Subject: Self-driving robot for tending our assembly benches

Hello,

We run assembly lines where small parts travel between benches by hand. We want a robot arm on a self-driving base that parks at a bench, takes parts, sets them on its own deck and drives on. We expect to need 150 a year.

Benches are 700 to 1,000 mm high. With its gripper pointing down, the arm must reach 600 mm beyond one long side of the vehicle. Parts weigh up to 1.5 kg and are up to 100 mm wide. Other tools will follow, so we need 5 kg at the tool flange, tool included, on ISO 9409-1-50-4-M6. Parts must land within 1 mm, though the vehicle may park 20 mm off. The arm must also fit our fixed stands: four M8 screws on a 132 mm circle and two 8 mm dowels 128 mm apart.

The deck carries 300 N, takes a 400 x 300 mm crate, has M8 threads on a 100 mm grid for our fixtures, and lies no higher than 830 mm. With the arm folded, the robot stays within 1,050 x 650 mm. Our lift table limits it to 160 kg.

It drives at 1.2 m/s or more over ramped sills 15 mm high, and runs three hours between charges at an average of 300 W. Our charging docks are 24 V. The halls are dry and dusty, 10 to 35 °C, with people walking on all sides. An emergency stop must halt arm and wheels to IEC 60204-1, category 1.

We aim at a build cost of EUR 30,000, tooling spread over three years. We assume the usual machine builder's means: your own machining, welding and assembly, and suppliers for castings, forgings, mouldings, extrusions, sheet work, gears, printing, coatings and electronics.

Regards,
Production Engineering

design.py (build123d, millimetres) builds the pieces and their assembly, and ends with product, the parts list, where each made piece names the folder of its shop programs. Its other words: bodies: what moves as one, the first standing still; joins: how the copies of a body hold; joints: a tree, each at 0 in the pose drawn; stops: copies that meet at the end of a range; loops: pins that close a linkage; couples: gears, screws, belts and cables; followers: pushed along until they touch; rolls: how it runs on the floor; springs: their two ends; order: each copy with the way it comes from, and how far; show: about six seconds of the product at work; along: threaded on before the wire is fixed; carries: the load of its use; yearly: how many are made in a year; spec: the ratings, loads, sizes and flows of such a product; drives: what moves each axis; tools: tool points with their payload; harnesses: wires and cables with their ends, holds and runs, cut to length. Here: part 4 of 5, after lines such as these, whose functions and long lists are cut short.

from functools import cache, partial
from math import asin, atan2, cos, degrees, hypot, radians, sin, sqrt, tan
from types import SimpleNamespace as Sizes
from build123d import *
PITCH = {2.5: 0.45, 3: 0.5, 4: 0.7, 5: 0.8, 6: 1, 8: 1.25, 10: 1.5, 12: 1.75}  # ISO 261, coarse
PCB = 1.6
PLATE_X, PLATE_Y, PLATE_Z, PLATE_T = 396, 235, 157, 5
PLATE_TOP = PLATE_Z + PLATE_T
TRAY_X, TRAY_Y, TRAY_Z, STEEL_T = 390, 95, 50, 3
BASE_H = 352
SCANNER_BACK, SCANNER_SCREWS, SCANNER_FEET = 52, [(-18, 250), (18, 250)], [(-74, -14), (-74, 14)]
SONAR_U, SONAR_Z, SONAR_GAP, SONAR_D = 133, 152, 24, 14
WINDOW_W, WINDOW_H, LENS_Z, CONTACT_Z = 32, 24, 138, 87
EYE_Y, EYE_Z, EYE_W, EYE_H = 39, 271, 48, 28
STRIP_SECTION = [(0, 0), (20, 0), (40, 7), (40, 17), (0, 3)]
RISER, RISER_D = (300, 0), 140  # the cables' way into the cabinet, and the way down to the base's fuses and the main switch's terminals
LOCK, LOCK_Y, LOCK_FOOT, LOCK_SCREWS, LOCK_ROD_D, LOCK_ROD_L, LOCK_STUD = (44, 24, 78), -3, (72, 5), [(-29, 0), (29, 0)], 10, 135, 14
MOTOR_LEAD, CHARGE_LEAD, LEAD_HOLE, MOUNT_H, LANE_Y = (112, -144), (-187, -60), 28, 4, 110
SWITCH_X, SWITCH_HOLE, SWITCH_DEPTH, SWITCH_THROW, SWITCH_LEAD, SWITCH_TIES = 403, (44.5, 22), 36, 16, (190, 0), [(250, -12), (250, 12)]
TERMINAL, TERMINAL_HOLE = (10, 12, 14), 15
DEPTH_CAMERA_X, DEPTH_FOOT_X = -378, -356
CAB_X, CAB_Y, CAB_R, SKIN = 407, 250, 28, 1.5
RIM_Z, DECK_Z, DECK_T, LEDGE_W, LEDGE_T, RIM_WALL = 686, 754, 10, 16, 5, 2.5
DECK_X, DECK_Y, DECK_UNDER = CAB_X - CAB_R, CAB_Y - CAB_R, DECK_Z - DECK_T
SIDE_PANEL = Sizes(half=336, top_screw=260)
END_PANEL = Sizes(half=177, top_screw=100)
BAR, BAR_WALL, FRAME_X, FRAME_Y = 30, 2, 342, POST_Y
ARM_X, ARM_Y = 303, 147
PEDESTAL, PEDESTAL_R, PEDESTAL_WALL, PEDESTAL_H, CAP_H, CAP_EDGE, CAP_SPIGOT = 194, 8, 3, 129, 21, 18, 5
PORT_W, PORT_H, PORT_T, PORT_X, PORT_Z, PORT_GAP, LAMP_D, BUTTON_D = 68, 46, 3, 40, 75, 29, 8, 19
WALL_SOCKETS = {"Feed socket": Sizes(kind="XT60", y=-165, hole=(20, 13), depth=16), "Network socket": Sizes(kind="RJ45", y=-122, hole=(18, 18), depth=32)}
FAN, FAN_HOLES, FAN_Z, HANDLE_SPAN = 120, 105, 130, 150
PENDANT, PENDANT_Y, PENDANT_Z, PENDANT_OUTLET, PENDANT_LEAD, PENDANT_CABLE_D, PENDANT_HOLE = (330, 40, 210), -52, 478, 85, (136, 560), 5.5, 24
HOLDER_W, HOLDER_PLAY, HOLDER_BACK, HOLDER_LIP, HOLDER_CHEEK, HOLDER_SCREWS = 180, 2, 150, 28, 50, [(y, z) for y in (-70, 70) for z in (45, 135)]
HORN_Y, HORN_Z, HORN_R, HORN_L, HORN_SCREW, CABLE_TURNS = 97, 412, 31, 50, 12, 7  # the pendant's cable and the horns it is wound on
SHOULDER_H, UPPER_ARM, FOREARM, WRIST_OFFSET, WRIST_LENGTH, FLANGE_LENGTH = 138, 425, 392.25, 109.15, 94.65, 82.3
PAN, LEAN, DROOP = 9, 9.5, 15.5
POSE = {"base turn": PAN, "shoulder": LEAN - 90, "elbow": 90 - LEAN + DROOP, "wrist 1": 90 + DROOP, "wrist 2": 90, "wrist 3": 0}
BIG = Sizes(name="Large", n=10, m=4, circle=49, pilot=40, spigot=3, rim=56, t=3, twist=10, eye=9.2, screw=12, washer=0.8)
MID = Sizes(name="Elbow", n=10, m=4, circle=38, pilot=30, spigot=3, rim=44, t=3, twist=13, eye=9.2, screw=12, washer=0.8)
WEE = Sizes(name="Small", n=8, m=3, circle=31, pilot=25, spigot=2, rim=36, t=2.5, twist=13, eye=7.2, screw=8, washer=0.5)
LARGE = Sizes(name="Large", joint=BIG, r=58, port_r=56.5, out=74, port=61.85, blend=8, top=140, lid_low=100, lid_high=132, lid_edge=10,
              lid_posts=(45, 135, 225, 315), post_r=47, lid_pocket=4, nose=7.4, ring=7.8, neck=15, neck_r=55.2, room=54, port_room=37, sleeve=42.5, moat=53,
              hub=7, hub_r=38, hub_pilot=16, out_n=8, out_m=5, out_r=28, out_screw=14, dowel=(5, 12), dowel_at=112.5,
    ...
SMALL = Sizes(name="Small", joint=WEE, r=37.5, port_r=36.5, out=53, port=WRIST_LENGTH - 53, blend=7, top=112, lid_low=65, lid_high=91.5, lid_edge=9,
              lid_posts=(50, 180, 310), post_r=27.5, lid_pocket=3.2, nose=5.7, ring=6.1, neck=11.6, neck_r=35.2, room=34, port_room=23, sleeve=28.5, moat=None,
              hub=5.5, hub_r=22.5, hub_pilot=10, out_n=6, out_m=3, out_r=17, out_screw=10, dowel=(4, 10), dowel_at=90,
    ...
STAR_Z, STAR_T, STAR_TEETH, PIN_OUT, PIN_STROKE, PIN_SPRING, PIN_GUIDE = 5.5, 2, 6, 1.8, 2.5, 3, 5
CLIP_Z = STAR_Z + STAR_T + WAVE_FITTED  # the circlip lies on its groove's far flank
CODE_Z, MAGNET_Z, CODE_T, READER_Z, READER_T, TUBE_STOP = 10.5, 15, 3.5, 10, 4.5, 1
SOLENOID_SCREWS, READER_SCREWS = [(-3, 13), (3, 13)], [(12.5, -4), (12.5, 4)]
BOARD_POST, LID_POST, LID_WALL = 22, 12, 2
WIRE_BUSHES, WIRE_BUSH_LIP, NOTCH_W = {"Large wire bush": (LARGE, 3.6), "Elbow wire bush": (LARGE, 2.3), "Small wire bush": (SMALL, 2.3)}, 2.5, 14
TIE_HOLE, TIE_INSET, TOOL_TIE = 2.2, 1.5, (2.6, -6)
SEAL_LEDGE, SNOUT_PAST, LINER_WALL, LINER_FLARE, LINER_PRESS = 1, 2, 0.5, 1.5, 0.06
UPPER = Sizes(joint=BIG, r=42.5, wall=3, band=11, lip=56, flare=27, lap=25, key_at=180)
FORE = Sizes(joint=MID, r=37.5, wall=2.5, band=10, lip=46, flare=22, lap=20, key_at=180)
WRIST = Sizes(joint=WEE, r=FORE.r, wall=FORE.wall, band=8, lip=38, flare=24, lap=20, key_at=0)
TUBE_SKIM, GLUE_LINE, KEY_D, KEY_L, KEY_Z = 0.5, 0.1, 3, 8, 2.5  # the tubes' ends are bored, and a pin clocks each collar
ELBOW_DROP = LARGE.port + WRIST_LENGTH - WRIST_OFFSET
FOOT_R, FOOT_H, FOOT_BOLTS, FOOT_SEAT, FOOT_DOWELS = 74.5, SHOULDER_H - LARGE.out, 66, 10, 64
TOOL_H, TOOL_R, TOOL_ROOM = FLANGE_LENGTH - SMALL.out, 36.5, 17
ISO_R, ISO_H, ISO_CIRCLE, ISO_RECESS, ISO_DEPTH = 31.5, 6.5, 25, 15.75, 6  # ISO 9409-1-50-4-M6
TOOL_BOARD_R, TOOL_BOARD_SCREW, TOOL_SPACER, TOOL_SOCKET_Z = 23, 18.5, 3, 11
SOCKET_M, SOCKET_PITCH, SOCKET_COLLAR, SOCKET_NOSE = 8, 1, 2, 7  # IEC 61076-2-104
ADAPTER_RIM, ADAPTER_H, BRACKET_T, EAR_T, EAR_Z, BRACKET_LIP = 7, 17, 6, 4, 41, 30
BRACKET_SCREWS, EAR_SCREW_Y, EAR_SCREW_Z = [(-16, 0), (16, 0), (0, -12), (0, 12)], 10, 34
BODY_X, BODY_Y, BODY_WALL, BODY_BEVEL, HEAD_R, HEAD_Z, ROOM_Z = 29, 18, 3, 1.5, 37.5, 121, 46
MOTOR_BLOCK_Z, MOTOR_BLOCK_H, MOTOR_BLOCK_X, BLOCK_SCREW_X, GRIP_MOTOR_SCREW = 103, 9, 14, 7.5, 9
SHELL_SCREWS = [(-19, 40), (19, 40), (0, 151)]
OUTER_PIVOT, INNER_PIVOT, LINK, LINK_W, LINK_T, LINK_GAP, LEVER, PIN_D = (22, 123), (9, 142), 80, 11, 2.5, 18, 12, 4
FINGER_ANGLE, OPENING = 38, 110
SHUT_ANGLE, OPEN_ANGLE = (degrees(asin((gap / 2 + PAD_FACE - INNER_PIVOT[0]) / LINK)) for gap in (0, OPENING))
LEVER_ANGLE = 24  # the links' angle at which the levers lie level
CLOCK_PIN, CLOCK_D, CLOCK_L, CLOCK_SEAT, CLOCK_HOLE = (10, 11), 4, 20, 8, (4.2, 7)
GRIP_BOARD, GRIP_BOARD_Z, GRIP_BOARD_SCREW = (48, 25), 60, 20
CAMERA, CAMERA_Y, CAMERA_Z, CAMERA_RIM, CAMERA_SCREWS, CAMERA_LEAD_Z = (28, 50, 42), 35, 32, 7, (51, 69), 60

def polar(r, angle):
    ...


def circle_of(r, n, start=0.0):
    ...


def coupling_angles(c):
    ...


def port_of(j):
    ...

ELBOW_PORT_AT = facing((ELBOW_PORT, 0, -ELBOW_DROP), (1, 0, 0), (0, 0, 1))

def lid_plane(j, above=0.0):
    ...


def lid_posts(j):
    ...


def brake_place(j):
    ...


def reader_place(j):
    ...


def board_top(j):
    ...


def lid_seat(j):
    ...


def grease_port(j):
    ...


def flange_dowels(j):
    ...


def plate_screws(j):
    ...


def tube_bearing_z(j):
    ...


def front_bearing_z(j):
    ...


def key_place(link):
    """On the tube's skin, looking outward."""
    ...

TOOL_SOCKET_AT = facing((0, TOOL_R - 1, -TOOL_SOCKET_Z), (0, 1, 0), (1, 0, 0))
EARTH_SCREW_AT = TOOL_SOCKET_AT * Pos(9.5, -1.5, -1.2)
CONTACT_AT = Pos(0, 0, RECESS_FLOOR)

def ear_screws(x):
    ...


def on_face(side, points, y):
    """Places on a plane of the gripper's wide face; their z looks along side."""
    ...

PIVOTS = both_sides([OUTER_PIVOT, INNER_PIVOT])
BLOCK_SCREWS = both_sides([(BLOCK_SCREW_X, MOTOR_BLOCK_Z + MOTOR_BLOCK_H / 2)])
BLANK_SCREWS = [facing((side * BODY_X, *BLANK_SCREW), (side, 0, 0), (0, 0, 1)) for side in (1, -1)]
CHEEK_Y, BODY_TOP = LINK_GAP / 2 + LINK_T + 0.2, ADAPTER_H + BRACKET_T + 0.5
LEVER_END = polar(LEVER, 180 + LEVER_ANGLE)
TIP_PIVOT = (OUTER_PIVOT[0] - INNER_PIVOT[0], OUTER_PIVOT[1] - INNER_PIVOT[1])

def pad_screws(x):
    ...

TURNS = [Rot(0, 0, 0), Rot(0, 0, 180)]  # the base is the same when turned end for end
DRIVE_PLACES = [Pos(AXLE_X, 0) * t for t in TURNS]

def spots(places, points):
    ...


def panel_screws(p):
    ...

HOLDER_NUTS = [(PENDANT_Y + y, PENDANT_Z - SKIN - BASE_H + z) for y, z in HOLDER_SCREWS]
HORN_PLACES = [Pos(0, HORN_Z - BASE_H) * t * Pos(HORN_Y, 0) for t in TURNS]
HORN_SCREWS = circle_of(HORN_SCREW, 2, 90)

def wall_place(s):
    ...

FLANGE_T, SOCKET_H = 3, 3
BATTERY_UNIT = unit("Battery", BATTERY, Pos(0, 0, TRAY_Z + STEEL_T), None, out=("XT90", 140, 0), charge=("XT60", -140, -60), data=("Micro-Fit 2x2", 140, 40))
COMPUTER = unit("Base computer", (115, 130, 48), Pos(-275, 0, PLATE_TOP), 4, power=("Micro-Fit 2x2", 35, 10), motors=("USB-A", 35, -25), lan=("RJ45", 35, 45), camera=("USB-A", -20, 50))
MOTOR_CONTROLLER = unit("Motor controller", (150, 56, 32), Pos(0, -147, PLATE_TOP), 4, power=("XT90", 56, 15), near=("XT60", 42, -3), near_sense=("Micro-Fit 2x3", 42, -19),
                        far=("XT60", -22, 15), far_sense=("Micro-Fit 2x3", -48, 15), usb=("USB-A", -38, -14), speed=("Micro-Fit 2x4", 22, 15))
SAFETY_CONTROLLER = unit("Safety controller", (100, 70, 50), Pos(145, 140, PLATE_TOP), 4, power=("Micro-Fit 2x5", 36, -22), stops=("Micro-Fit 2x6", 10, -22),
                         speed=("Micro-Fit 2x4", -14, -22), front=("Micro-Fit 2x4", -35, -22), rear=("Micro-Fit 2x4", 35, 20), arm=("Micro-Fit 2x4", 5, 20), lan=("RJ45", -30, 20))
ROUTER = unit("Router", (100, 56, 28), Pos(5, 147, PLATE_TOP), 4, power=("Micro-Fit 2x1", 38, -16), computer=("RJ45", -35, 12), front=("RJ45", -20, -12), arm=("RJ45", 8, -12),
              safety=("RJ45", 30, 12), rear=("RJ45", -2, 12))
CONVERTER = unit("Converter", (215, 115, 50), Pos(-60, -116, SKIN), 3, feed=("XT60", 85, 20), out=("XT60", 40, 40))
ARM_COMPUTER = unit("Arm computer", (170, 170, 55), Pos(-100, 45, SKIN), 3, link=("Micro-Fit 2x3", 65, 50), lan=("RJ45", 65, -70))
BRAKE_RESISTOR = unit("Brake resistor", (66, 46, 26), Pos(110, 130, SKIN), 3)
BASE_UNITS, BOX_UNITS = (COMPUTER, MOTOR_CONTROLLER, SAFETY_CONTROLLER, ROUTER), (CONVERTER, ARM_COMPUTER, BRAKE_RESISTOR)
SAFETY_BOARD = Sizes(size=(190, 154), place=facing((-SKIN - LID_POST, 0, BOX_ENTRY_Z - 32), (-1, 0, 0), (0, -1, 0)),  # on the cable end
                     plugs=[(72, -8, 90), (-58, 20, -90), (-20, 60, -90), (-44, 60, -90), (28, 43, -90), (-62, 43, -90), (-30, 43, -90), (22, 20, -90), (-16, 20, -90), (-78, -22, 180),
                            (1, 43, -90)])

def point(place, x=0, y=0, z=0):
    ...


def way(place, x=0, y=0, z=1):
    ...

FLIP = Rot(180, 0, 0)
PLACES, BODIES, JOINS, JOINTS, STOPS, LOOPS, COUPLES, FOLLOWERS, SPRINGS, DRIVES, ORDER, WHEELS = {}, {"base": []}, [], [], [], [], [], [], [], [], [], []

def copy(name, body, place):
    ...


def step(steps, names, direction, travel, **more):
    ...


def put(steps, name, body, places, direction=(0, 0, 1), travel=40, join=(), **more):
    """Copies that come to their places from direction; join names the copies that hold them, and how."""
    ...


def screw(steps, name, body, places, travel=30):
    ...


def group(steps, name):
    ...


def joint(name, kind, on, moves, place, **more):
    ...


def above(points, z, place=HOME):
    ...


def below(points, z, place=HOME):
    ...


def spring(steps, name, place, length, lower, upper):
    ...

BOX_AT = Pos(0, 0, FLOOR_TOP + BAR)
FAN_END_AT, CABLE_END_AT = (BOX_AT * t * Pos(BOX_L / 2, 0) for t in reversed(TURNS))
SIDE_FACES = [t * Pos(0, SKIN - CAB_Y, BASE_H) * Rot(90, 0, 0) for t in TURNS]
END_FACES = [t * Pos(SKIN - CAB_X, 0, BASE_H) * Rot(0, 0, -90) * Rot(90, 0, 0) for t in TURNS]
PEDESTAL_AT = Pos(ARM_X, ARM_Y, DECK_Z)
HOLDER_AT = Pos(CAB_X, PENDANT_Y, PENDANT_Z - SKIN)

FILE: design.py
def close_cabinet():
    steps, face = group(ORDER, "rear panel"), END_FACES[1]
    rear = put(steps, "Rear panel", "base", face)
    put(steps, "Clinch nut", "base", below(HOLDER_NUTS, 0, face), (-1, 0, 0), join=(rear, "press"))
    holder = put(steps, "Pendant holder", "base", HOLDER_AT, (1, 0, 0))
    screw(steps, "Button screw M3x8", "base", above(HOLDER_NUTS, 2 * SKIN, face), 12)
    put(steps, "Cable horn", "base", [face * p * Pos(0, 0, SKIN) for p in HORN_PLACES], (1, 0, 0))
    screw(steps, "Tapping screw 4.2x16", "base", below(spots(HORN_PLACES, HORN_SCREWS), 0, face))
    put(steps, "Pendant grommet", "base", face * Pos(PENDANT_LEAD[0], PENDANT_LEAD[1] - BASE_H), (1, 0, 0), join=(rear, "snap"))
    step(ORDER, ["@rear panel"], (1, 0, 0), 40)
    screw(ORDER, "Button screw M5x8", "base", above(panel_screws(END_PANEL), SKIN, face))
    put(ORDER, "Pendant", "base", HOLDER_AT * Pos(SKIN + HOLDER_PLAY, 0, SKIN), travel=160, join=(holder, "rests"))
    for name, sizes, face in (("Front panel", END_PANEL, END_FACES[0]), *(("Side panel", SIDE_PANEL, f) for f in SIDE_FACES)):
        put(ORDER, name, "base", face, way(face))
        screw(ORDER, "Button screw M5x8", "base", above(panel_screws(sizes), SKIN, face))


def arm_axis(name, j, before, after, turn_by, flange=None, place=None):
    """A joint stands on its output flange (J1, J2), or hangs by its port and turns its flange."""
    if flange:
        return Sizes(name=name, j=j, before=before, after=after, case=after, output=before, flange=flange, place=flange * Rot(0, 0, turn_by))
    return Sizes(name=name, j=j, before=before, after=after, case=before, output=after, flange=place * Rot(0, 0, turn_by), place=place)


FOOT_AT = PEDESTAL_AT * Pos(0, 0, PEDESTAL_H + CAP_H)
J1 = arm_axis("base turn", LARGE, "base", "shoulder", PAN - 90, flange=FOOT_AT * Pos(0, 0, FOOT_H))
J2 = arm_axis("shoulder", LARGE, "shoulder", "upper arm", LEAN, flange=J1.place * port_of(LARGE))
J3 = arm_axis("elbow", LARGE, "upper arm", "forearm", DROOP - LEAN - 90, place=J2.place * Pos(UPPER_ARM, 0) * Rot(0, 0, 180))
J4 = arm_axis("wrist 1", SMALL, "forearm", "wrist 1", DROOP, place=J3.flange * Pos(FOREARM, 0, -ELBOW_DROP) * Rot(0, 180, 0) * Pos(0, 0, -SMALL.out))
J5 = arm_axis("wrist 2", SMALL, "wrist 1", "wrist 2", 90, place=J4.flange * port_of(SMALL).inverse())
J6 = arm_axis("wrist 3", SMALL, "wrist 2", "hand", 90, place=J5.flange * port_of(SMALL).inverse())
ARM = (J1, J2, J3, J4, J5, J6)
HAND = J6.flange * Pos(0, 0, -TOOL_H) * FLIP
TOOL_BOARD_AT = J6.flange * Pos(0, 0, TOOL_SPACER - TOOL_ROOM)
GRIP_BOARD_AT = HAND * on_face(-1, [(0, GRIP_BOARD_Z)], CHEEK_Y)[0]


def preset_screws(steps, c, body, port):
    name = ("Large" if c.m == BIG.m else "Small") + " coupling screw"
    screw(steps, name, body, above([polar(c.circle, a) for a in coupling_angles(c)], c.t, port), 20)


def twist_on(name, c, port, sense=1):
    """sense: 1 if what comes has the keyholes, -1 if it has the screws."""
    step(ORDER, ["@" + name], way(port, z=sense), 30, turn={"at": point(port), "axis": way(port), "angle": -sense * c.twist})


def build_joint(a):
    j, at, size, shaft_body, plunger_body, pin_body = a.j, a.place, a.j.name + " ", a.name + " rotor", a.name + " brake", a.name + " brake pin"
    front, rear, on_wall = way(at, z=-1), way(at), lambda z: at * Pos(0, 0, j.floor + z)
    steps = group(ORDER, a.name + " joint")
    a.housing = put(steps, size + "housing", a.case, at)
    a.stator, a.windings = (copy(size + name, a.case, at) for name in ("stator", "windings"))
    step(steps, [a.stator, a.windings], front, j.wall)
    JOINS.append([a.stator, a.housing, "glue"])

    aside = group(steps, a.name + " shaft")
    shaft = put(aside, size + "motor shaft", shaft_body, at)
    magnets = put(aside, size + "rotor", shaft_body, at, front, 60, (shaft, "glue"))
    for z, direction in ((front_bearing_z(j), front), (j.wall, rear)):
        inner, outer = copy(size + "bearing inner", shaft_body, at * Pos(0, 0, z)), copy(size + "bearing outer", a.case, at * Pos(0, 0, z))
        step(aside, [inner, outer], direction, 35)
        JOINS.append([inner, shaft, "press"])  # the outer rings slide in their seats
    put(steps, size + "preload washer", a.case, at * Pos(0, 0, j.wall + j.race_w), front, j.top)
    step(steps, [f"@{a.name} shaft"], front, j.top)

    aside = group(steps, a.name + " gear")
    plate = put(aside, size + "inner plate", a.case, at)
    put(aside, size + "shaft seal", a.case, at * Pos(0, 0, j.gear_end), front, 10, (plate, "press"))
    gear = [copy(size + "gear case", a.case, at), copy(size + "gear output", a.output, a.flange), copy(size + "wave generator", shaft_body, at)]
    step(aside, gear, front, 20)
    put(aside, size + "output seal", a.output, a.flange * Pos(0, 0, j.cup_z - SEAL_LEDGE) * FLIP, front, 25, (gear[1], "press"))
    screw(aside, "Button screw M3x8", a.case, above(plate_screws(j), j.gear_end + j.plate_t, at))
    step(steps, [f"@{a.name} gear"], front, 60)
    JOINS.append([gear[2], shaft, "glue"])
    screw(steps, f"Cap screw M{j.gear_m}x{j.gear_screw}", a.case, below(circle_of(j.gear_circle, j.gear_n), j.gear_seat - j.gear_t, at))
    put(steps, size + "seal ring", a.case, at, front, 25, (a.housing, "press"))  # stretched on
    put(steps, size + "cover ring", a.case, at, front, 15)  # both rings wait further back until the coupling is tightened
    aside = group(steps, a.name + " output")
    a.plate = put(aside, size + "output flange", a.output, a.flange)
    a.tube = put(aside, size + "cable tube", a.output, a.flange, rear, 20, (a.plate, "glue"))
    put(aside, size + "tube liner", a.output, a.flange, front, j.top, (a.tube, a.plate, "press"))
    step(steps, [f"@{a.name} output"], front, j.top)
    screw(steps, f"Sunk screw M{j.out_m}x{j.out_screw}", a.output, below(circle_of(j.out_r, j.out_n), 0, a.flange))
    put(steps, "Dowel {}x{}".format(*j.dowel), a.output, above(flange_dowels(j), 0.5, a.flange), front, 20, (a.plate, "glue"))  # the gear places them; retaining compound fills the play
    screw(steps, "Grease plug M3x5", a.output, below([grease_port(j)], j.hub - 5, a.flange))

    brake, readers = at * brake_place(j), at * reader_place(j)
    spring(steps, "Brake spring", brake, PIN_SPRING, a.case, pin_body)
    pin = put(steps, "Brake pin", pin_body, brake, rear, 50)
    star = put(steps, size + "brake star", a.name + " star", on_wall(STAR_Z) * Rot(0, 0, j.brake_at + 8), rear)
    washer = put(steps, size + "wave washer", shaft_body, on_wall(STAR_Z + STAR_T), rear)
    put(steps, size + "circlip", shaft_body, on_wall(CLIP_Z), rear, join=(shaft, "snap"))
    put(steps, size + "code ring", shaft_body, on_wall(CODE_Z), rear, join=(shaft, "glue"))
    rings = [copy(f"{size}tube bearing {ring}", body, at * Pos(0, 0, tube_bearing_z(j))) for ring, body in (("inner", a.output), ("outer", shaft_body))]
    step(steps, rings, rear, 20)
    JOINS.append([rings[0], a.tube, "glue"])
    put(steps, size + "magnet ring", a.output, on_wall(MAGNET_Z), rear, join=(a.tube, "glue"))
    a.solenoid, plunger = copy("Solenoid", a.case, brake), copy("Solenoid plunger", plunger_body, brake)
    steps.append({"put": [a.solenoid, plunger], "path": [way(brake, 4, 0, 0), way(brake, z=50)]})
    screw(steps, "Cap screw M2.5x6", a.case, above(SOLENOID_SCREWS, 2, brake))
    put(steps, "Reader bracket", a.case, readers, rear)
    a.readers = [put(steps, name, a.case, readers * Pos(0, 0, READER_Z + k * READER_T), rear) for k, name in enumerate(("Motor reader", "Output reader"))]
    screw(steps, "Cap screw M2.5x20", a.case, above(READER_SCREWS, READER_Z + 2 * READER_T - 3, readers))
    screw(steps, "Long standoff", a.case, above(lid_posts(j), j.floor, at))
    aside = group(steps, a.name + " board")
    a.board = put(aside, size + "drive board", a.case, on_wall(BOARD_POST))
    a.bush = put(aside, ("Elbow " if a is J3 else size) + "wire bush", a.case, on_wall(BOARD_POST), front, 10, (a.board, "press"))
    step(steps, [f"@{a.name} board"], rear, 40)
    a.posts = screw(steps, "Short standoff", a.case, above(lid_posts(j)[1:], board_top(j), at))  # the first follows once the bus is plugged in
    preset_screws(steps, j.joint, a.case, at * port_of(j))

    joint(a.name, "hinge", a.before, a.after, at * Pos(0, 0, j.gear_seat), range=[-360 - POSE[a.name], 360 - POSE[a.name]])
    joint(shaft_body, "hinge", a.case, shaft_body, at * Pos(0, 0, j.wall))
    joint(a.name + " star", "hinge", shaft_body, a.name + " star", on_wall(STAR_Z + STAR_T / 2), holds_by=[washer, star])  # it slips when the pin catches it
    for body in (plunger_body, pin_body):
        joint(body, "slide", a.case, body, brake, range=[0, PIN_STROKE])
    FOLLOWERS.append({"joint": pin_body, "between": [pin, plunger], "toward": 1})  # drawn released; without current the spring lifts the pin into the star
    STOPS.extend({"joint": plunger_body, "at": end, "between": [plunger, a.solenoid]} for end in (0, PIN_STROKE))
    COUPLES.append({"follows": shaft_body, "drive": a.name, "ratio": 101 if a.case == a.after else -101, "between": [gear[2], gear[1]], "unit": True})
    DRIVES.append({"joint": a.name, "by": [a.stator, magnets], "rated": j.rated, "peak": j.peak, "speed": 180, "brake": True})
    DRIVES.append({"joint": plunger_body, "by": [a.solenoid, plunger], "rated": 2, "peak": 4, "speed": 100})


def build_link(body, tube_name, tube_at, ends):
    steps = group(ORDER, body + " tube")
    tube = put(steps, tube_name, body, tube_at)
    for kind, link, place in ends:
        end = put(steps, kind + " collar", body, place, way(place, z=-1), join=(tube, "glue"))
        key = place * key_place(link) * Pos(0, 0, -KEY_L - 0.1)
        put(steps, f"Dowel {KEY_D}x{KEY_L}", body, key, way(key), 15, (end, "press"))
        put(steps, kind + " band", body, place, way(place, z=-1), join=(end, "press"))  # stretched on, and rolled over the screws once they are tight


def build_arm():
    put(ORDER, "Dowel 8x20", "base", above(circle_of(FOOT_DOWELS, 2), -12, FOOT_AT))
    put(ORDER, "Foot", "base", FOOT_AT)
    screw(ORDER, "Cap screw M8x25", "base", above(circle_of(FOOT_BOLTS, 4, 45), FOOT_SEAT, FOOT_AT), 80)
    preset_screws(ORDER, BIG, "base", J1.flange)
    for a in (J1, J2):
        build_joint(a)
        twist_on(a.name + " joint", BIG, a.flange)
    low, high, bend, wrist = J2.place * port_of(LARGE), J3.place * port_of(LARGE), J3.flange * ELBOW_PORT_AT, J4.place * port_of(SMALL)
    build_link("upper arm", "Upper tube", low * Pos(0, 0, UPPER.flare), [("Upper", UPPER, low), ("Upper", UPPER, high)])
    twist_on("upper arm tube", BIG, low)
    build_joint(J3)
    twist_on("elbow joint", BIG, high, -1)
    steps = group(ORDER, "elbow fitting")
    put(steps, "Elbow", "forearm", J3.flange)
    preset_screws(steps, BIG, "forearm", J3.flange)
    preset_screws(steps, MID, "forearm", bend)
    twist_on("elbow fitting", BIG, J3.flange, -1)
    build_link("forearm", "Forearm tube", bend * Pos(0, 0, FORE.flare), [("Elbow", FORE, bend), ("Wrist", WRIST, wrist)])
    twist_on("forearm tube", MID, bend)
    for a in (J4, J5, J6):
        build_joint(a)
        twist_on(a.name + " joint", WEE, a.place * port_of(SMALL), -1)
    steps = group(ORDER, "tool flange")
    flange = put(steps, "Tool flange", "hand", J6.flange)
    put(steps, "Tool contact", "hand", J6.flange * CONTACT_AT, way(HAND), 20, (flange, "glue"))
    for name, place in (("Tool socket", TOOL_SOCKET_AT), ("Socket cap", TOOL_SOCKET_AT * Pos(0, 0, SOCKET_COLLAR)), ("Cap screw M2.5x5", EARTH_SCREW_AT)):
        screw(steps, name, "hand", [J6.flange * place])
    screw(steps, "Board spacer", "hand", above(circle_of(TOOL_BOARD_SCREW, 2), -TOOL_SPACER, TOOL_BOARD_AT))
    put(steps, "Tool board", "hand", TOOL_BOARD_AT, way(J6.flange))
    screw(steps, "Cap screw M2.5x10", "hand", above(circle_of(TOOL_BOARD_SCREW, 2), PCB, TOOL_BOARD_AT))
    preset_screws(steps, WEE, "hand", J6.flange)
    twist_on("tool flange", WEE, J6.flange, -1)


def nut_travel(angle):
    return LEVER * (sin(radians(angle - LEVER_ANGLE)) - sin(radians(FINGER_ANGLE - LEVER_ANGLE)))


def build_finger(parent, side, plane):
    """plane: x outward, y toward the tips."""
    outer, inner, tip = f"{side} outer link", f"{side} inner link", f"{side} finger"
    links = [(name, body, plane * Pos(pivot) * Rot(0, 0, -FINGER_ANGLE)) for name, body, pivot in (("Outer link", outer, OUTER_PIVOT), ("Inner link", inner, INNER_PIVOT))]
    tip_at, across, outside = links[1][2] * Pos(0, LINK) * Rot(0, 0, FINGER_ANGLE), way(plane), LINK_GAP / 2 + LINK_T
    steps, pins = group(parent, tip), {}
    carrier = put(steps, "Finger tip", tip, tip_at)
    for seats, sense in ((above, 1), (below, -1)):
        put(steps, "Pivot bush", tip, seats([(0, 0), TIP_PIVOT], sense * (LINK_GAP / 2 - 4.5), tip_at), way(plane, z=sense), join=(carrier, "press"))
    put(steps, "Finger pad", tip, tip_at, way(plane, -1, 0, 0))
    screw(steps, "Tapping screw 2.2x9.5", tip, [tip_at * p for p in pad_screws(0)])
    for name, body, at in links:
        aside = group(steps, body)
        plate = put(aside, name, body, at * Pos(0, 0, -outside))
        spots_and_lengths = [((0, 0), 32), ((0, LINK), 24)] + [(LEVER_END, 22)] * (body == outer)
        pins = [put(aside, f"Dowel 4x{length}", body, at * Pos(*p, -length / 2), across, join=(plate, "press")) for p, length in spots_and_lengths]
        put(aside, "Link cover", body, at, across)
        step(steps, ["@" + body], way(plane, z=-1), 40)
        put(steps, name, body, at * Pos(0, 0, LINK_GAP / 2), across, join=(*pins, "press"))
        joint(body, "hinge", "hand", body, at)
    joint(tip, "hinge", inner, tip, tip_at)
    LOOPS.append({"between": [tip, outer], "at": point(links[0][2], 0, LINK), "axis": across})
    LOOPS.append({"between": ["gripper nut", outer], "type": "slot", "along": way(plane, 1, 0, 0), "at": point(links[0][2], *LEVER_END), "axis": across})
    step(parent, ["@" + tip], way(plane, 1, 0, 0), 40)

def build_gripper():
    down, front, rear = way(HAND), way(HAND, 0, -1, 0), way(HAND, 0, 1, 0)
    put(ORDER, "Dowel 6x12", "hand", HAND * Pos(0, -ISO_CIRCLE, -6.25), down)
    steps = group(ORDER, "adapter")
    adapter = put(steps, "Adapter", "hand", HAND)
    put(steps, f"Dowel {CLOCK_D}x{CLOCK_L}", "hand", HAND * Pos(*CLOCK_PIN, ADAPTER_H - CLOCK_SEAT), down, join=(adapter, "press"))
    step(ORDER, ["@adapter"], down, 40)
    screw(ORDER, "Cap screw M6x16", "hand", above(circle_of(ISO_CIRCLE, 4, 45), ADAPTER_H / 2, HAND))
    put(ORDER, "Gripper bracket", "hand", HAND, down)
    screw(ORDER, "Sunk screw M4x12", "hand", above(BRACKET_SCREWS, ADAPTER_H + BRACKET_T, HAND))
    steps = group(ORDER, "gripper")
    motor_at = HAND * Pos(0, 0, MOTOR_BLOCK_Z)
    nut_at = HAND * Pos(0, 0, OUTER_PIVOT[1] - nut_travel(LEVER_ANGLE))
    put(steps, "Motor block", "hand", HAND)
    motor = [copy("Gripper motor", "hand", motor_at), copy("Gripper spindle", "gripper spindle", motor_at)]
    step(steps, motor, way(HAND, z=-1), 40)
    screw(steps, "Cap screw M3x10", "hand", above(circle_of(GRIP_MOTOR_SCREW, 2, 90), MOTOR_BLOCK_H - 3.5, motor_at))
    nut = put(steps, "Gripper nut", "gripper nut", nut_at, down)
    joint("gripper spindle", "hinge", "hand", "gripper spindle", motor_at)
    joint("grip", "slide", "hand", "gripper nut", nut_at, range=[round(nut_travel(SHUT_ANGLE) + 0.005, 2), round(nut_travel(OPEN_ANGLE), 2)])
    COUPLES.append({"follows": "gripper spindle", "drive": "grip", "ratio": -360 / PITCH[6], "between": [motor[1], nut]})
    DRIVES.append({"joint": "grip", "by": motor, "rated": 360, "peak": 560, "speed": 7})  # the peak is the board's limit of 0.94 A, and 40 N at the pads
    for side, turned_by in zip(("left", "right"), TURNS):
        build_finger(steps, side, HAND * turned_by * Rot(90, 0, 0))
    for name, side, outward, inward in (("Rear shell", 1, rear, front), ("Front shell", -1, front, rear)):
        aside = group(steps, name.lower())
        shell = put(aside, name, "hand", HAND)
        put(aside, "Pivot bush", "hand", [HAND * p for p in on_face(side, PIVOTS, side * CHEEK_Y)], inward, join=(shell, "press"))
        if side > 0:
            put(aside, "Gripper board", "hand", GRIP_BOARD_AT, inward)
            screw(aside, "Cap screw M2.5x5", "hand", above(circle_of(GRIP_BOARD_SCREW, 2), PCB, GRIP_BOARD_AT))
            put(aside, "Gripper contact", "hand", HAND, inward)
        else:
            for place in BLANK_SCREWS:
                screw(aside, "Blanking screw M3x3", "hand", [HAND * place])
            put(aside, "Camera bracket", "hand", HAND, outward)
            put(aside, "Camera grommet", "hand", HAND * on_face(1, [(0, CAMERA_LEAD_Z)], BODY_WALL - BODY_Y)[0], inward, join=(shell, "press"))
            put(aside, "Camera", "hand", HAND, outward)
            screw(aside, "Sunk screw M3x25", "hand", [HAND * p for p in on_face(1, [(0, z) for z in CAMERA_SCREWS], BODY_WALL - BODY_Y)], 45)
        step(steps, ["@" + name.lower()], outward, 40)
        screw(steps, "Sunk screw M3x8", "hand", [HAND * p for p in on_face(side, BLOCK_SCREWS, side * BODY_Y)])
    screw(steps, "Cap screw M3x20", "hand", [HAND * p for p in on_face(-1, SHELL_SCREWS, 4 - BODY_Y)])
    step(ORDER, ["@gripper"], down, 60)  # it goes on and comes off whole, by the four screws in the ears
    for place in ear_screws(BODY_X):
        screw(ORDER, "Sunk screw M3x10", "hand", [HAND * place])


def close_arm():
    for a in ARM:
        j = a.j
        screw(ORDER, "Short standoff", a.case, above(lid_posts(j)[:1], board_top(j), a.place))
        put(ORDER, j.name + " lid gasket", a.case, a.place * lid_plane(j).location, way(a.place), 50)
        put(ORDER, j.name + " lid", a.case, a.place, way(a.place), 50)
        screw(ORDER, "Lid screw", a.case, above(lid_posts(j), lid_seat(j) + LID_WALL, a.place))


# ======== Wiring
# 24 V, 30 A and 51 A for seconds (arm and wheels work in turn): battery -> main switch with 40 A breaker -> power board.
#   Fuse 40 A, two relays and a clamp -> motor controller -> both wheel motors (16 A, 48 A at their peak) and their brakes;
#   fuse 30 A -> converter; fuse 2 A -> four lights and four sonars;
#   fuse 5 A -> computer (USB to depth camera and motor controller), router, and safety controller
#   (-> both scanners, both suspension locks, and the motor controller's logic with the wheels' encoders, which so outlast the relays).
#   Ethernet joins both computers, both scanners and the safety controller; RS-485 joins base computer, power board and the battery's gauge.
# 48 V, 12.5 A: converter, which limits the current and returns braking energy to the battery -> safety board.
#   Two relays and a PTC precharge -> arm bus (48 V and RS-485), from drive board to drive board through the hollow shafts.
#   A short holds that bus under 36 V, and after 0.2 s both monitors open their relays; the 15 A fuse stands in for a converter that fails.
#   Fuse 3 A at the elbow -> wrists; each drive board feeds its motor, two encoders and, by a 0.5 A fuse, its brake solenoid.
#   Fuse 2 A -> arm computer, monitors, pendant, fan, lamps.
# 24 V, 0.6 A: tool board, with a 1 A fuse -> M8 socket, and by the flange's contact -> gripper board -> gripper motor with encoder, camera.
# The arm's safety: two monitors on the safety board compare each joint's motor encoder with its output encoder's checked frames, and each other.
#   On overspeed, a mismatch or a lost frame each opens one of the arm's relays and one stop loop. They report STOWED and STILL to the base.
#   With the tool more than 300 mm outside the deck they hold base turn and shoulder to 60 degrees a second.
# Interlocks: the safety controller frees the locks and gives the wheels RUN only with both STOWED and without CHARGING.
#   It gives the arm GUARD only with the wheels at rest, both LOCKED, and both scanners' fields free. Without GUARD the arm
#   stands under power, watched by STILL, and goes on by itself (IEC 60204-1, category 2).
# Emergency stop: two loops pass both mushroom buttons, the pendant's and the monitors. RUN and GUARD drop and the drives brake, the wheels
#   in 1 s from 1.5 m/s. Each channel opens one of the arm's relays after 0.5 s and one of the wheels' after 1.2 s (category 1).
#   Without power all brakes and locks engage, and a chopper behind the relays burns what the arm still gives back.
#   The pedestal's button resets only while the mirror contacts of all four relays are shut.
def stop_nets(k):
    return f"STOP_A{k} STOP_A{k + 1} STOP_B{k} STOP_B{k + 1}"


LINK_NETS, PENDANT_NETS = "+48V GND A B DATA_P DATA_N", "+48V GND DATA_P DATA_N " + stop_nets(3)
BASE_STOP_NETS, PANEL_NETS = "STOP_A1 STOP_A5 STOP_B1 STOP_B5 ARM1 ARM2 CHECK1 CHECK2 RESET1 RESET2 READY COILS", ("+24V LAMP1", "+24V LAMP2", "RESET1 RESET2", "START GND")
ARM_STATE_NETS, SPEED_NETS = "TEST1 TEST2 STOWED1 STOWED2 STILL1 STILL2 GUARD1 GUARD2", "+24V GND LEFT_A LEFT_B RIGHT_A RIGHT_B RUN1 RUN2"
RELAY_NETS, SCANNER_NETS = "+24V GND COIL1 COIL2 CHECK1 CHECK2 LOCKED1 LOCKED2 UNLOCK CHARGING", "+24V GND OSSD1 OSSD2 FIELD_A1 FIELD_A2 FIELD_B1 FIELD_B2"
GAUGE_NETS, LOCK_NETS = "A B +24L CHARGING", [f"UNLOCK GND +24L LOCKED{k}" for k in (1, 2)]
COLOURS, HARNESSES = "red black white blue yellow green orange grey brown violet pink turquoise".split(), []
FREE_LENGTHS = {
    "Battery lead": [185, 310, 170, 280, 170], "Charging lead": [410], "Wheel supply": [270], "Left wheel motor": [245], "Left wheel encoder": [215],
    "Depth camera lead": [110], "Relay lead": [145], "Rear scanner lead": [245], "Rear scanner network": [470], "Safety network": [150], "Light lead 1": [90, 80],
    "Light lead 2": [90, 80], "Sonar lead 3": [55, 130], "Sonar lead 4": [55, 130], "Converter input": [255], "Converter output": [255], "Box network": [290],
    "Computer link": [310], "Fan lead": [175, 380], "Brake resistor lead": [150], "Stop button lead 1": [95, 80, 280],
    "Stop button lead 2": [90, 135, 135, 135, 135, 340], "Pendant cable": [245, 4310], "Pedestal loom": [380, 80, 60, 55, 80], "Large motor": [65],
    "Large brake": [45], "Large motor encoder": [45], "Large output encoder": [45], "Small motor": [55], "Small brake": [50], "Small motor encoder": [50],
    "Small output encoder": [40], "Arm cable": [17, 362, 285], "Bus to shoulder": [4, 29, 250, 13, 4], "Bus to elbow": [33, 425, 33],
    "Bus to wrist 1": [16, 555, 21], "Bus to wrist 2": [12, 148, 21], "Bus to wrist 3": [12, 148, 21], "Bus to tool": [12, 115, 5], "Tool socket leads": [17],
    "Tool contact leads": [11], "Gripper lead": [30], "Gripper motor leads": [17], "Camera lead": [80], "Battery gauge lead": [170], "Right wheel motor": [295, 375],
    "Right wheel encoder": [320, 330], "Speed link": [340, 300], "Motor link": [255, 210], "Base network": [335], "Router supply": [165, 200],
    "Lock lead 1": [135, 225], "Lock lead 2": [135, 220], "Front scanner lead": [450, 355], "Front scanner network": [510, 280], "Light lead 4": [80],
    "Sonar lead 1": [55, 225, 115, 155, 185], "Converter feed": [490], "Arm network": [770], "Stop link": [530], "Arm state link": [600],
    "Front loom": [180, 83, 110, 270, 165, 60, 125, 140, 55, 155, 155]}


def on_board(board, k, **more):
    return {"board": board, "ref": f"J{k}", "keyed": "label", **more}


def on_unit(u, key, **more):
    (kind, x, y), place = u.sockets[key], BOX_AT * u.place if u in BOX_UNITS else u.place
    return {"on": u.name + "-1", "by": kind, "at": point(place, x, y, u.size[2] + SOCKET_H), "out": [0, 0, 1], "row": [1, 0, 0], "keyed": "label", **more}


def lead(on, at, out, row, place=None, by="lead", **more):
    """at, out and row are in the piece's own coordinates."""
    name, _, k = on.rpartition("-")
    place = place or PLACES[name][int(k) - 1]
    return {"on": on, "by": by, "at": point(place, *at), "out": way(place, *out), "row": way(place, *row), **more}


def tie(on, at, along):
    return {"tie": on, "at": list(at), "along": list(along)}


def mount(on, place, d, steps=ORDER):
    """A tie on a self-adhesive mount, for a bundle d across."""
    return tie(put(steps, "Tie mount", "base", place, travel=150, join=(on, "glue")), point(place, z=MOUNT_H + d / 2 + 0.3), way(place, 1, 0, 0))


def wires(nets, *sizes, start="a", first_pin=1):
    """Pin to pin. sizes: (size, amps) for each pair of wires; the last holds for the rest."""
    return {"wires": [[net, f"{start}.{k + 1}", f"b.{k + first_pin}", f"{size} {'black' if net == 'GND' else COLOURS[k - nets.startswith('GND')]}", amps]
                      for k, net in enumerate(nets.split()) for size, amps in [sizes[min(k // 2, len(sizes) - 1)]]]}


def cable(kind, d, nets="", amps=0.5):
    cores = [[net, str(k), str(k), colour, amps if k < 3 else 0.05] for k, (net, colour) in enumerate(zip(nets.split(), COLOURS), 1)]
    return {"cables": [{"kind": kind, "d": d, "from": "a", "to": "b", **({"cores": cores} if cores else {"amps": amps})}]}


def bus(strands, size, data, amps, plus="+48V", start="a", end="b"):
    """Each pole is several thin wires, since the twist that a wire bears rises as it gets thinner. A and B are a twisted pair."""
    power = [[net, f"{start}.{pin}", f"{end}.{pin}", f"{size} PTFE flex {colour}", amps / strands] for pin, net, colour in ((1, plus, "red"), (2, "GND", "black")) for _ in range(strands)]
    return {"wires": power + [[net, f"a.{pin}", f"b.{pin}", f"{data} PTFE flex {colour}", 0.05] for pin, net, colour in ((3, "A", "white"), (4, "B", "blue")) if data]}


def lay(holds, lengths, start, route, end, cover=None):
    """One run by the points and holds of route; without an end it stops at its last hold."""
    via = [start, next(lengths, 0)]
    for stop in route:
        if isinstance(stop, dict):
            holds[f"h{len(holds) + 1}"] = stop
            via += [f"h{len(holds)}"] + ([next(lengths, 0)] if end or stop is not route[-1] else [])
        else:
            via.append(list(stop))
    return {"via": via + [end] * bool(end), **({"cover": cover} if cover else {})}


def harness(name, after, a, route, b, content, cover=None, like=None):
    holds = {}
    run = lay(holds, iter(FREE_LENGTHS.get(like or name, ())), "a", route, "b", cover)
    splices = {key: holds.pop(key) for key in list(holds) if holds[key].get("by") == "splice"}
    HARNESSES.append({"name": name, "after": after, "ends": {"a": a, "b": b, **splices}, "holds": holds, "runs": [run], **content})


def loom(name, after, trunk, members):
    """Leads that share the holds of trunk. Each member: an end, its way to the trunk, its way on, its other end, and its wires or cable."""
    lengths, holds = iter(FREE_LENGTHS.get(name, ())), {"h1": trunk[0]}
    entry = {"name": name, "after": after, "ends": {}, "holds": holds, "runs": [lay(holds, lengths, "h1", trunk[1:], None, "braid")], "wires": [], "cables": []}
    last = f"h{len(holds)}"
    for k, (a, way_in, way_out, b, content) in enumerate(members, 1):
        entry["ends"].update({f"a{k}": a, f"b{k}": b})
        entry["runs"] += [lay(holds, lengths, f"a{k}", way_in, "h1"), lay(holds, lengths, last, way_out, f"b{k}")]
        entry["wires"] += [[net, start.replace(".", f"{k}."), end.replace(".", f"{k}."), *rest] for net, start, end, *rest in content.get("wires", ())]
        entry["cables"] += [{**c, "from": f"a{k}", "to": f"b{k}"} for c in content.get("cables", ())]
    HARNESSES.append(entry)


def steps_of(name):
    return next(entry["steps"] for entry in ORDER if entry.get("group") == name)


THIN, HEAVY, LAN, USB = ("AWG26 flex", 0.1), ("AWG14 silicone", 15), cable("Cat6 patch cable", 4.5, amps=0.1), cable("USB cable", 3.5)
POWER, SAFETY = "Power board-1", "Safety board-1"


def on_plate(x, y, d, turn_by=0):
    return mount("Chassis plate-1", Pos(x, y, PLATE_TOP) * Rot(0, 0, turn_by), d)


def before_socket(k):
    return point(CABLE_END_AT * SAFETY_BOARD.place, *SAFETY_BOARD.plugs[k - 1][:2], -55)


def on_box_wall(name, side, **more):
    s = WALL_SOCKETS[name]
    return lead(name + "-1", (0, 0, SOCKET_H if side > 0 else -s.depth), (0, 0, side), (1, 0, 0), CABLE_END_AT * wall_place(s), **{"by": s.kind, **more})


def up_the_riser(x, y):
    return [(RISER[0] + x, RISER[1] + y, z) for z in (BASE_H - 25, BASE_H + 70)]


def wire_battery():
    """Minus runs straight to the power board, plus by way of the main switch, with slack to draw that out wired."""
    ends, holds, runs, lengths = {"a": on_unit(BATTERY_UNIT, "out"), "b": on_board(POWER, 1)}, {}, [], iter(FREE_LENGTHS.get("Battery lead", ()))
    runs.append(["a", next(lengths, 0), [165, 4, 285], [220, 0, 268], "b"])
    for k, (plug, (x, y), bow) in enumerate(zip("ab", SWITCH_TIES, ((168, -10, 275), (214, 6, 240))), 1):
        ends["s" + plug] = lead("Main switch-1", (y, 0, -SWITCH_DEPTH - TERMINAL[2]), (0, 0, -1), (0, 1, 0), by="screw", amps=40, mm2=6)
        holds["h" + plug] = tie(f"Tie mount-{k}", (x, y, TRAY_Z + STEEL_T + MOUNT_H + 3), (1, 0, 0))
        through_plate = [[SWITCH_LEAD[0], y / 3, z] for z in (PLATE_TOP + 25, PLATE_Z - 40)]
        runs.append([plug, next(lengths, 0), list(bow), *through_plate, "h" + plug, next(lengths, 0), [x + 48, 5.5 * y, CONTACT_Z - 10], "s" + plug])
    cores = [[net, start, end, "AWG10 silicone " + colour, 40] for net, start, end, colour in (("GND", "a.1", "b.1", "black"), ("BATTERY", "a.2", "sa.1", "red"), ("BATTERY", "sb.1", "b.2", "red"))]
    HARNESSES.append({"name": "Battery lead", "after": POWER, "ends": ends, "holds": holds, "runs": runs, "wires": cores})


def wire_base():
    late, runs = {"after": "@control box"}, []
    run = lambda *entry: runs.append(entry)
    run("Charging lead", lead("Charging contact-1", (30 - TRAY_X, 0, CONTACT_Z), (1, 0, 0), (0, 1, 0)), [(-230, -50, 95), (*CHARGE_LEAD, 150), (*CHARGE_LEAD, 245), (-163, -60, 272)],
        on_unit(BATTERY_UNIT, "charge"), wires("GND CHARGE", HEAVY))
    run("Wheel supply", on_unit(MOTOR_CONTROLLER, "power"), [(85, -128, 258), (220, -90, 258)], on_board(POWER, 2), wires("GND WHEELS", ("AWG10 silicone", 16)))
    run("Battery gauge lead", on_unit(BATTERY_UNIT, "data"), [(160, 38, 262), (222, 24, 235)], on_board(POWER, 15), wires(GAUGE_NETS, ("AWG24 flex", 0.05)), "twisted")
    # No cable is held on the battery or its strap: they pass beside it and round its ends.
    routes = (([(120, -143, 245), (62, -152, 250)], [(112, -162, 228), (60, -168, 232)]),
              ([(-125, 128, 222), (-176, 95, 212), on_plate(-179, 10, 7, 90), (-204, -60, 205), (-170, -110, 245), (-55, -122, 275)],
               [(-135, 145, 215), (-195, 110, 205), on_plate(-196, 10, 4, 90), (-210, -60, 180), (-180, -128, 215), (-75, -138, 240)]))
    kinds = (("motor", "", 5, wires("M1 M2", ("AWG14 silicone", 8))), ("encoder", "_sense", -5, wires("BRAKE1 BRAKE2 +5V 0V ENC_A ENC_B", ("AWG22 flex", 0.5), THIN)))
    for k, (side, key, place) in enumerate(zip(("Left", "Right"), ("near", "far"), DRIVE_PLACES)):
        for (kind, socket, shift, content), route in zip(kinds, routes[k]):
            run(f"{side} wheel {kind}", lead(f"Wheel gearmotor-{k + 1}", (MOTOR_LEAD[0], 61.5, -30 - shift), (0, 1, 0), (1, 0, 0)), [point(place, MOTOR_LEAD[0], MOTOR_LEAD[1] + shift, 190), *route],
                on_unit(MOTOR_CONTROLLER, key + socket), content, "braid")
    run("Speed link", on_unit(MOTOR_CONTROLLER, "speed"), [(50, -122, 275), (150, -108, 225), (200, -80, 178), on_plate(211, -28, 6, 90), (208, 50, 215), (185, 100, 290)], on_unit(SAFETY_CONTROLLER, "speed"),
        cable("4x2x0.34 screened twisted pair cable", 6, SPEED_NETS, 0.3))
    run("Motor link", on_unit(COMPUTER, "motors"), [(-240, -60, 280), (-215, -135, 205), on_plate(-165, -160, 3.5), (-105, -162, 215), (-65, -162, 265)], on_unit(MOTOR_CONTROLLER, "usb"), USB)
    run("Depth camera lead", lead("Depth camera-1", (DEPTH_CAMERA_X, 50, EYE_Z), (1, 0, 0), (0, 1, 0)), [(-320, 50, 270)], on_unit(COMPUTER, "camera"), USB)
    run("Base network", on_unit(COMPUTER, "lan"), [(-218, 85, 282), (-70, 158, 282)], on_unit(ROUTER, "computer"), LAN)
    run("Router supply", on_unit(ROUTER, "power"), [(62, 150, 228), (100, 180, 195), on_plate(150, 185, 3), (205, 182, 175), (228, 130, 200), (240, 90, 215)], on_board(POWER, 5),
        wires("+24V GND", ("AWG20 flex", 0.3)), "twisted")
    ways = ([(105, -198, 190), on_plate(170, -195, 4), (222, -160, 180), (300, -112, 212)], [(105, 202, 190), on_plate(170, 203, 4), (222, 178, 185), (288, 112, 215)])
    for k, (route, nets) in enumerate(zip(ways, LOCK_NETS), 1):
        run(f"Lock lead {k}", lead(f"Suspension lock-{k}", (LOCK[0] / 2, 8 * (-1) ** k, 45), (1, 0, 0), (0, 0, 1)), route, on_board(POWER, 15 + k), wires(nets, ("AWG24 flex", 0.35), ("AWG24 flex", 0.05)), "twisted")
    run("Relay lead", on_unit(SAFETY_CONTROLLER, "power"), [(200, 110, 248), (250, 88, 230)], on_board(POWER, 6), wires(RELAY_NETS, ("AWG20 flex", 2.2), ("AWG22 flex", 0.7)), "braid")
    scanners = (("front", [(-295, -115, 272), (-270, 20, 245), (-248, 85, 205), on_plate(-150, 96, 6), (-60, 104, 205), (10, 114, 268), (72, 117, 290)],
                 [(-325, -90, 295), (-300, 70, 290), (-245, 148, 205), on_plate(-170, 168, 4.5), (-100, 165, 215), (-50, 142, 285)]),
                ("rear", [(300, 145, 280), (222, 145, 280)], [(315, 125, 290), (200, 130, 310), (55, 158, 298)]))
    for k, (key, route, data_route) in enumerate(scanners, 1):
        start = lambda y: lead(f"Scanner-{k}", (-SCANNER_BACK, y, 278), (-1, 0, 0), (0, 1, 0))
        run(f"{key.title()} scanner lead", start(0), route, on_unit(SAFETY_CONTROLLER, key), cable("8x0.25 screened cable", 6, SCANNER_NETS))
        run(f"{key.title()} scanner network", start(-22), data_route, on_unit(ROUTER, key), LAN)
    run("Safety network", on_unit(SAFETY_CONTROLLER, "lan"), [(75, 164, 276)], on_unit(ROUTER, "safety"), LAN)
    light_wires, sonar_wires = wires("+24L LIGHT", ("AWG26 flex", 0.25)), lambda k: wires(f"+24L GND ECHO{k}", THIN)
    tape = lambda name, u: lead(name, (u, STRIP_SECTION[2][0] + 2, STRIP_SECTION[2][1] + 5), (0, 1, 0), (1, 0, 0), by="solder")
    sonar = lambda n: lead(f"Sonar-{n}", (0, 4, -6), (0, 0, -1), (1, 0, 0))
    over_the_edge = lambda end, side: [(end * (PLATE_X + 3), side * SONAR_U, PLATE_TOP + 2), on_plate(end * 365, side * SONAR_U, 2)]
    for k, name, u, route in ((0, "Side led tape-1", 285, [on_plate(285, -135, 2, 90), (295, -98, 197)]), (1, "Side led tape-2", -285, [on_plate(285, 135, 2, 90), (284, 96, 197)]),
                              (3, "End led tape-2", -30, [(350, -29, 198)])):
        run(f"Light lead {k + 1}", tape(name, u), route, on_board(POWER, 7 + k), light_wires, "twisted")
    beside_battery = [(-290, -115, 172), *(on_plate(x, -LANE_Y, 2) for x in (-150, -40, 110)), (190, -90, 185), (215, -50, 212)]
    for k, n, end, side, route in ((0, 1, -1, -1, beside_battery), (2, 4, 1, -1, [(335, -70, 198)]), (3, 3, 1, 1, [(335, 70, 198)])):
        run(f"Sonar lead {k + 1}", sonar(n), over_the_edge(end, side) + route, on_board(POWER, 11 + k), sonar_wires(k), "twisted")
    trunk = [on_plate(x, y, 8) for x, y in ((-215, 125), (-45, LANE_Y), (35, LANE_Y), (140, 96))]
    front = [(on_unit(COMPUTER, "power"), [(-262, 30, 270), (-280, 95, 235), (-268, 122, 185)], [(190, 85, 200), (212, 68, 232)], on_board(POWER, 4), cable("2x2x0.5 twisted pair cable", 5.5, "+24V GND A B", 1.5)),
             (tape("End led tape-1", -90), [on_plate(-330, 100, 2)], [(200, 62, 200), (220, 46, 208)], on_board(POWER, 9), light_wires),
             (sonar(2), over_the_edge(-1, 1), [(205, 82, 195), (240, 66, 208)], on_board(POWER, 12), sonar_wires(1))]
    run("Converter feed", on_board(POWER, 3), [*up_the_riser(25, -30), (325, -120, 505), (292, -160, 545)], on_box_wall("Feed socket", 1, **late), wires("GND ARM", ("AWG12 silicone", 27)), "braid")
    run("Arm network", on_unit(ROUTER, "arm"), [(45, 140, 305), (190, 108, 325), (250, -15, 300), *up_the_riser(-5, -45), (320, -90, 505), (292, -120, 545)], on_box_wall("Network socket", 1, **late), LAN)
    run("Stop link", on_unit(SAFETY_CONTROLLER, "stops"), [(178, 106, 275), (265, 50, 288), *up_the_riser(0, 35), (320, -10, 510), before_socket(8)], on_board(SAFETY, 8, **late),
        cable("12x0.14 cable", 5.8, BASE_STOP_NETS, 0.05))
    run("Arm state link", on_unit(SAFETY_CONTROLLER, "arm"), [(178, 150, 300), (275, 80, 300), *up_the_riser(18, 48), (330, 15, 525), before_socket(11)], on_board(SAFETY, 11, **late),
        cable("8x0.14 cable", 5, ARM_STATE_NETS, 0.05))
    for name, *entry in runs:
        harness(name, ORDER[-1]["put"][-1], *entry)
    loom("Front loom", ORDER[-1]["put"][-1], trunk, front)


def wire_box():
    run = lambda name, *entry: harness(name, SAFETY, *entry)
    run("Converter input", on_box_wall("Feed socket", -1, by="solder", pitch=7.2), [(145, -145, 540), (45, -102, 495)], on_unit(CONVERTER, "feed"), wires("GND ARM", ("AWG12 silicone", 27)))
    run("Converter output", on_unit(CONVERTER, "out"), [(5, -74, 492), (145, -72, 507)], on_board(SAFETY, 1), wires("GND SUPPLY", ("AWG14 silicone", 12.5)))
    run("Box network", on_box_wall("Network socket", -1), [(115, -100, 548), (-5, -38, 525)], on_unit(ARM_COMPUTER, "lan"), LAN)
    run("Computer link", on_unit(ARM_COMPUTER, "link"), [(-10, 85, 500), (155, 25, 570)], on_board(SAFETY, 3), wires(LINK_NETS, ("AWG22 flex", 0.6), THIN), "twisted")
    run("Fan lead", lead("Fan-1", (-14, -FAN / 2, FAN_Z - 45), (0, -1, 0), (1, 0, 0)), [(-210, 105, 455), {"by": "tape", "on": "Arm computer-1", "at": [-100, 118, 443], "along": [1, 0, 0]}, (15, 116, 460), (165, 50, 568)],
        on_board(SAFETY, 4), wires("+48V GND", THIN), "twisted")
    run("Brake resistor lead", lead("Brake resistor-1", (BRAKE_RESISTOR.size[0] / 2, 0, 16), (1, 0, 0), (0, 1, 0)), [(170, 118, 430), (170, 85, 485)], on_board(SAFETY, 10), wires("DRIVES DUMP", ("AWG16 silicone", 1)), "twisted")


def round_the_horns():
    """Down past the first horn, and then turn after turn outward from the panel."""
    r, pitch = HORN_R + PENDANT_CABLE_D / 2 + 1, PENDANT_CABLE_D + 0.7
    turns = [(k + (angle + 90 * (side < 0)) / 540, side, polar(r, -angle)) for k in range(CABLE_TURNS) for side, angles in ((1, range(-90, 91, 30)), (-1, range(90, 271, 30))) for angle in angles]
    return [(CAB_X + 5 + pitch * share, side * HORN_Y + y, HORN_Z + z) for share, side, (y, z) in turns[3:]]


def wire_cabinet():
    framed, beside_upright, on_rail = "@pedestal cover", FRAME_X + BAR / 2 + 2, on_face(1, [(x, DECK_UNDER - 18) for x in range(-315, 210, 130)], FRAME_Y + BAR / 2)
    routes = ([(370, -208, 700), *(tie("Upright-3", (beside_upright, -FRAME_Y, z), (0, 0, 1)) for z in (655, 580)), (362, -140, 550), (330, -45, 575)],
              [(-365, 208, 716), *(mount("Long rail-1", p, 4, steps_of("cabinet frame")) for p in on_rail), (270, 195, 685), (305, 95, 592)])
    for k, route in enumerate(routes, 1):
        harness(f"Stop button lead {k}", framed, lead(f"Stop button-{k}", (0, 0, -22), (0, 0, -1), (0, 1, 0), by="solder", pitch=2.5), [*route, before_socket(4 + k)], on_board(SAFETY, 4 + k),
                wires(stop_nets(k), ("AWG24 flex", 0.05)), "yellow sleeve")
    relief = {"by": "Pendant grommet-1", "at": [CAB_X + 3, *PENDANT_LEAD], "along": [1, 0, 0]}
    harness("Pendant cable", "Pendant-1", on_board(SAFETY, 9), [before_socket(9), (350, 75, 515), relief, (CAB_X + 38, PENDANT_LEAD[0], 530), *round_the_horns(), (CAB_X + 38, 45, 443)],
            lead("Pendant-1", (PENDANT[1] / 2, PENDANT_OUTLET - PENDANT_Y, 0), (0, 0, -1), (0, 1, 0)), cable("4x2x0.25 screened twisted pair cable", PENDANT_CABLE_D, PENDANT_NETS, 0.3))
    HARNESSES[-1]["runs"][0]["dressed"] = True
    HARNESSES[-1]["cables"][0]["cores"].append(["GND", "9", "9", "screen", 0])
    fork = {"at": [ARM_X, ARM_Y - 50, DECK_Z + 40], "along": [0, 1, 0]}
    harness("Pedestal loom", framed, fork, [(ARM_X + 6, ARM_Y - 9, DECK_Z + 12), (ARM_X + 6, ARM_Y - 9, 700), (318, 55, 592), before_socket(7)], on_board(SAFETY, 7), {"wires": []}, "braid")
    panel_loom = HARNESSES[-1]
    panel_loom["holds"]["a"] = panel_loom["ends"].pop("a")
    for k, (part, d) in enumerate((("Pilot lamp-1", LAMP_D), ("Pilot lamp-2", LAMP_D), ("Push button-1", BUTTON_D), ("Push button-2", BUTTON_D))):
        panel_loom["ends"][f"p{k}"] = lead(part, (0, -d / 2, -16), (0, -1, 0), (0, 0, 1))
        panel_loom["runs"].append([f"p{k}", FREE_LENGTHS.get("Pedestal loom", [0] * 5)[k + 1], "a"])
        panel_loom["wires"] += wires(PANEL_NETS[k], THIN, start=f"p{k}", first_pin=2 * k + 1)["wires"]


def down_the_shaft(a):
    return [{"by": a.bush, "at": point(a.place, z=a.j.floor + BOARD_POST - 1.5), "along": way(a.place)}, point(a.place, z=8)]


def out_of_the_port(a, d, loop=()):
    """A tie holds the bundle, d across, in the board's notch."""
    j, y = a.j, (NOTCH_W - d) / 2 - 0.2
    held = tie(a.board, point(a.place, j.sleeve - TIE_INSET, y, board_top(j) - PCB / 2), way(a.place, -0.8, 0, 0.6))
    return [point(a.place, j.notch + 3, j.plugs[1][1] - 2, board_top(j) + 6), held, *(point(a.place, *p) for p in ((j.sleeve + 2, 2, j.floor + 7), *(loop or [(j.sleeve + 5, 0, j.out + 9)]), (j.port, 0, j.out)))]


def wire_joint(a):
    j, title, done, top = a.j, a.name.capitalize(), a.posts[-1], board_top(a.j)
    motor, brake, (notch_at, notch_r) = (j.gap + 3.5, 0, j.stack_z + j.stack + j.coil), j.sensor_plugs[0], j.side_notch
    route = [point(a.place, *p) for p in ((motor[0], 0, j.floor + 4), (j.notch + 5, -3, top - 1), (j.notch + 1, j.plugs[2][1] + 2, top + 6))]
    harness(f"{title} motor leads", done, lead(a.windings, motor, (0, 0, 1), (0, 1, 0), pitch=1), route, on_board(a.board, 3, fitted_in_place=True), wires("U V W", j.phase_wire), like=j.name + " motor")

    def by_notch(side, plug, shift):
        x, y = polar(notch_r + 5 + shift, side * notch_at)
        return [point(a.place, x, y, top), point(a.place, (x + plug[0]) / 2, (y + plug[1]) / 2, top + 12.5)]

    harness(f"{title} brake leads", done, lead(a.solenoid, (2, 8, 12), (0, 1, 0), (1, 0, 0)), by_notch(1, brake, 0), on_board(a.board, 4), wires("+48B COIL", ("AWG28 PTFE", 0.04)), "twisted", j.name + " brake")
    for k, (kind, nets) in enumerate((("motor", "ENC_A ENC_B"), ("output", "CLK DATA CS"))):
        harness(f"{title} {kind} encoder leads", done, lead(a.readers[k], (9 - 5 * k, -7.5, 2), (0, -1, 0), (1, 0, 0)), by_notch(-1, j.sensor_plugs[k + 1], 1.5 - 3.5 * k),
                on_board(a.board, 5 + k), wires("+3V3 GND " + nets, ("AWG30 PTFE", 0.03)), "twisted", f"{j.name} {kind} encoder")
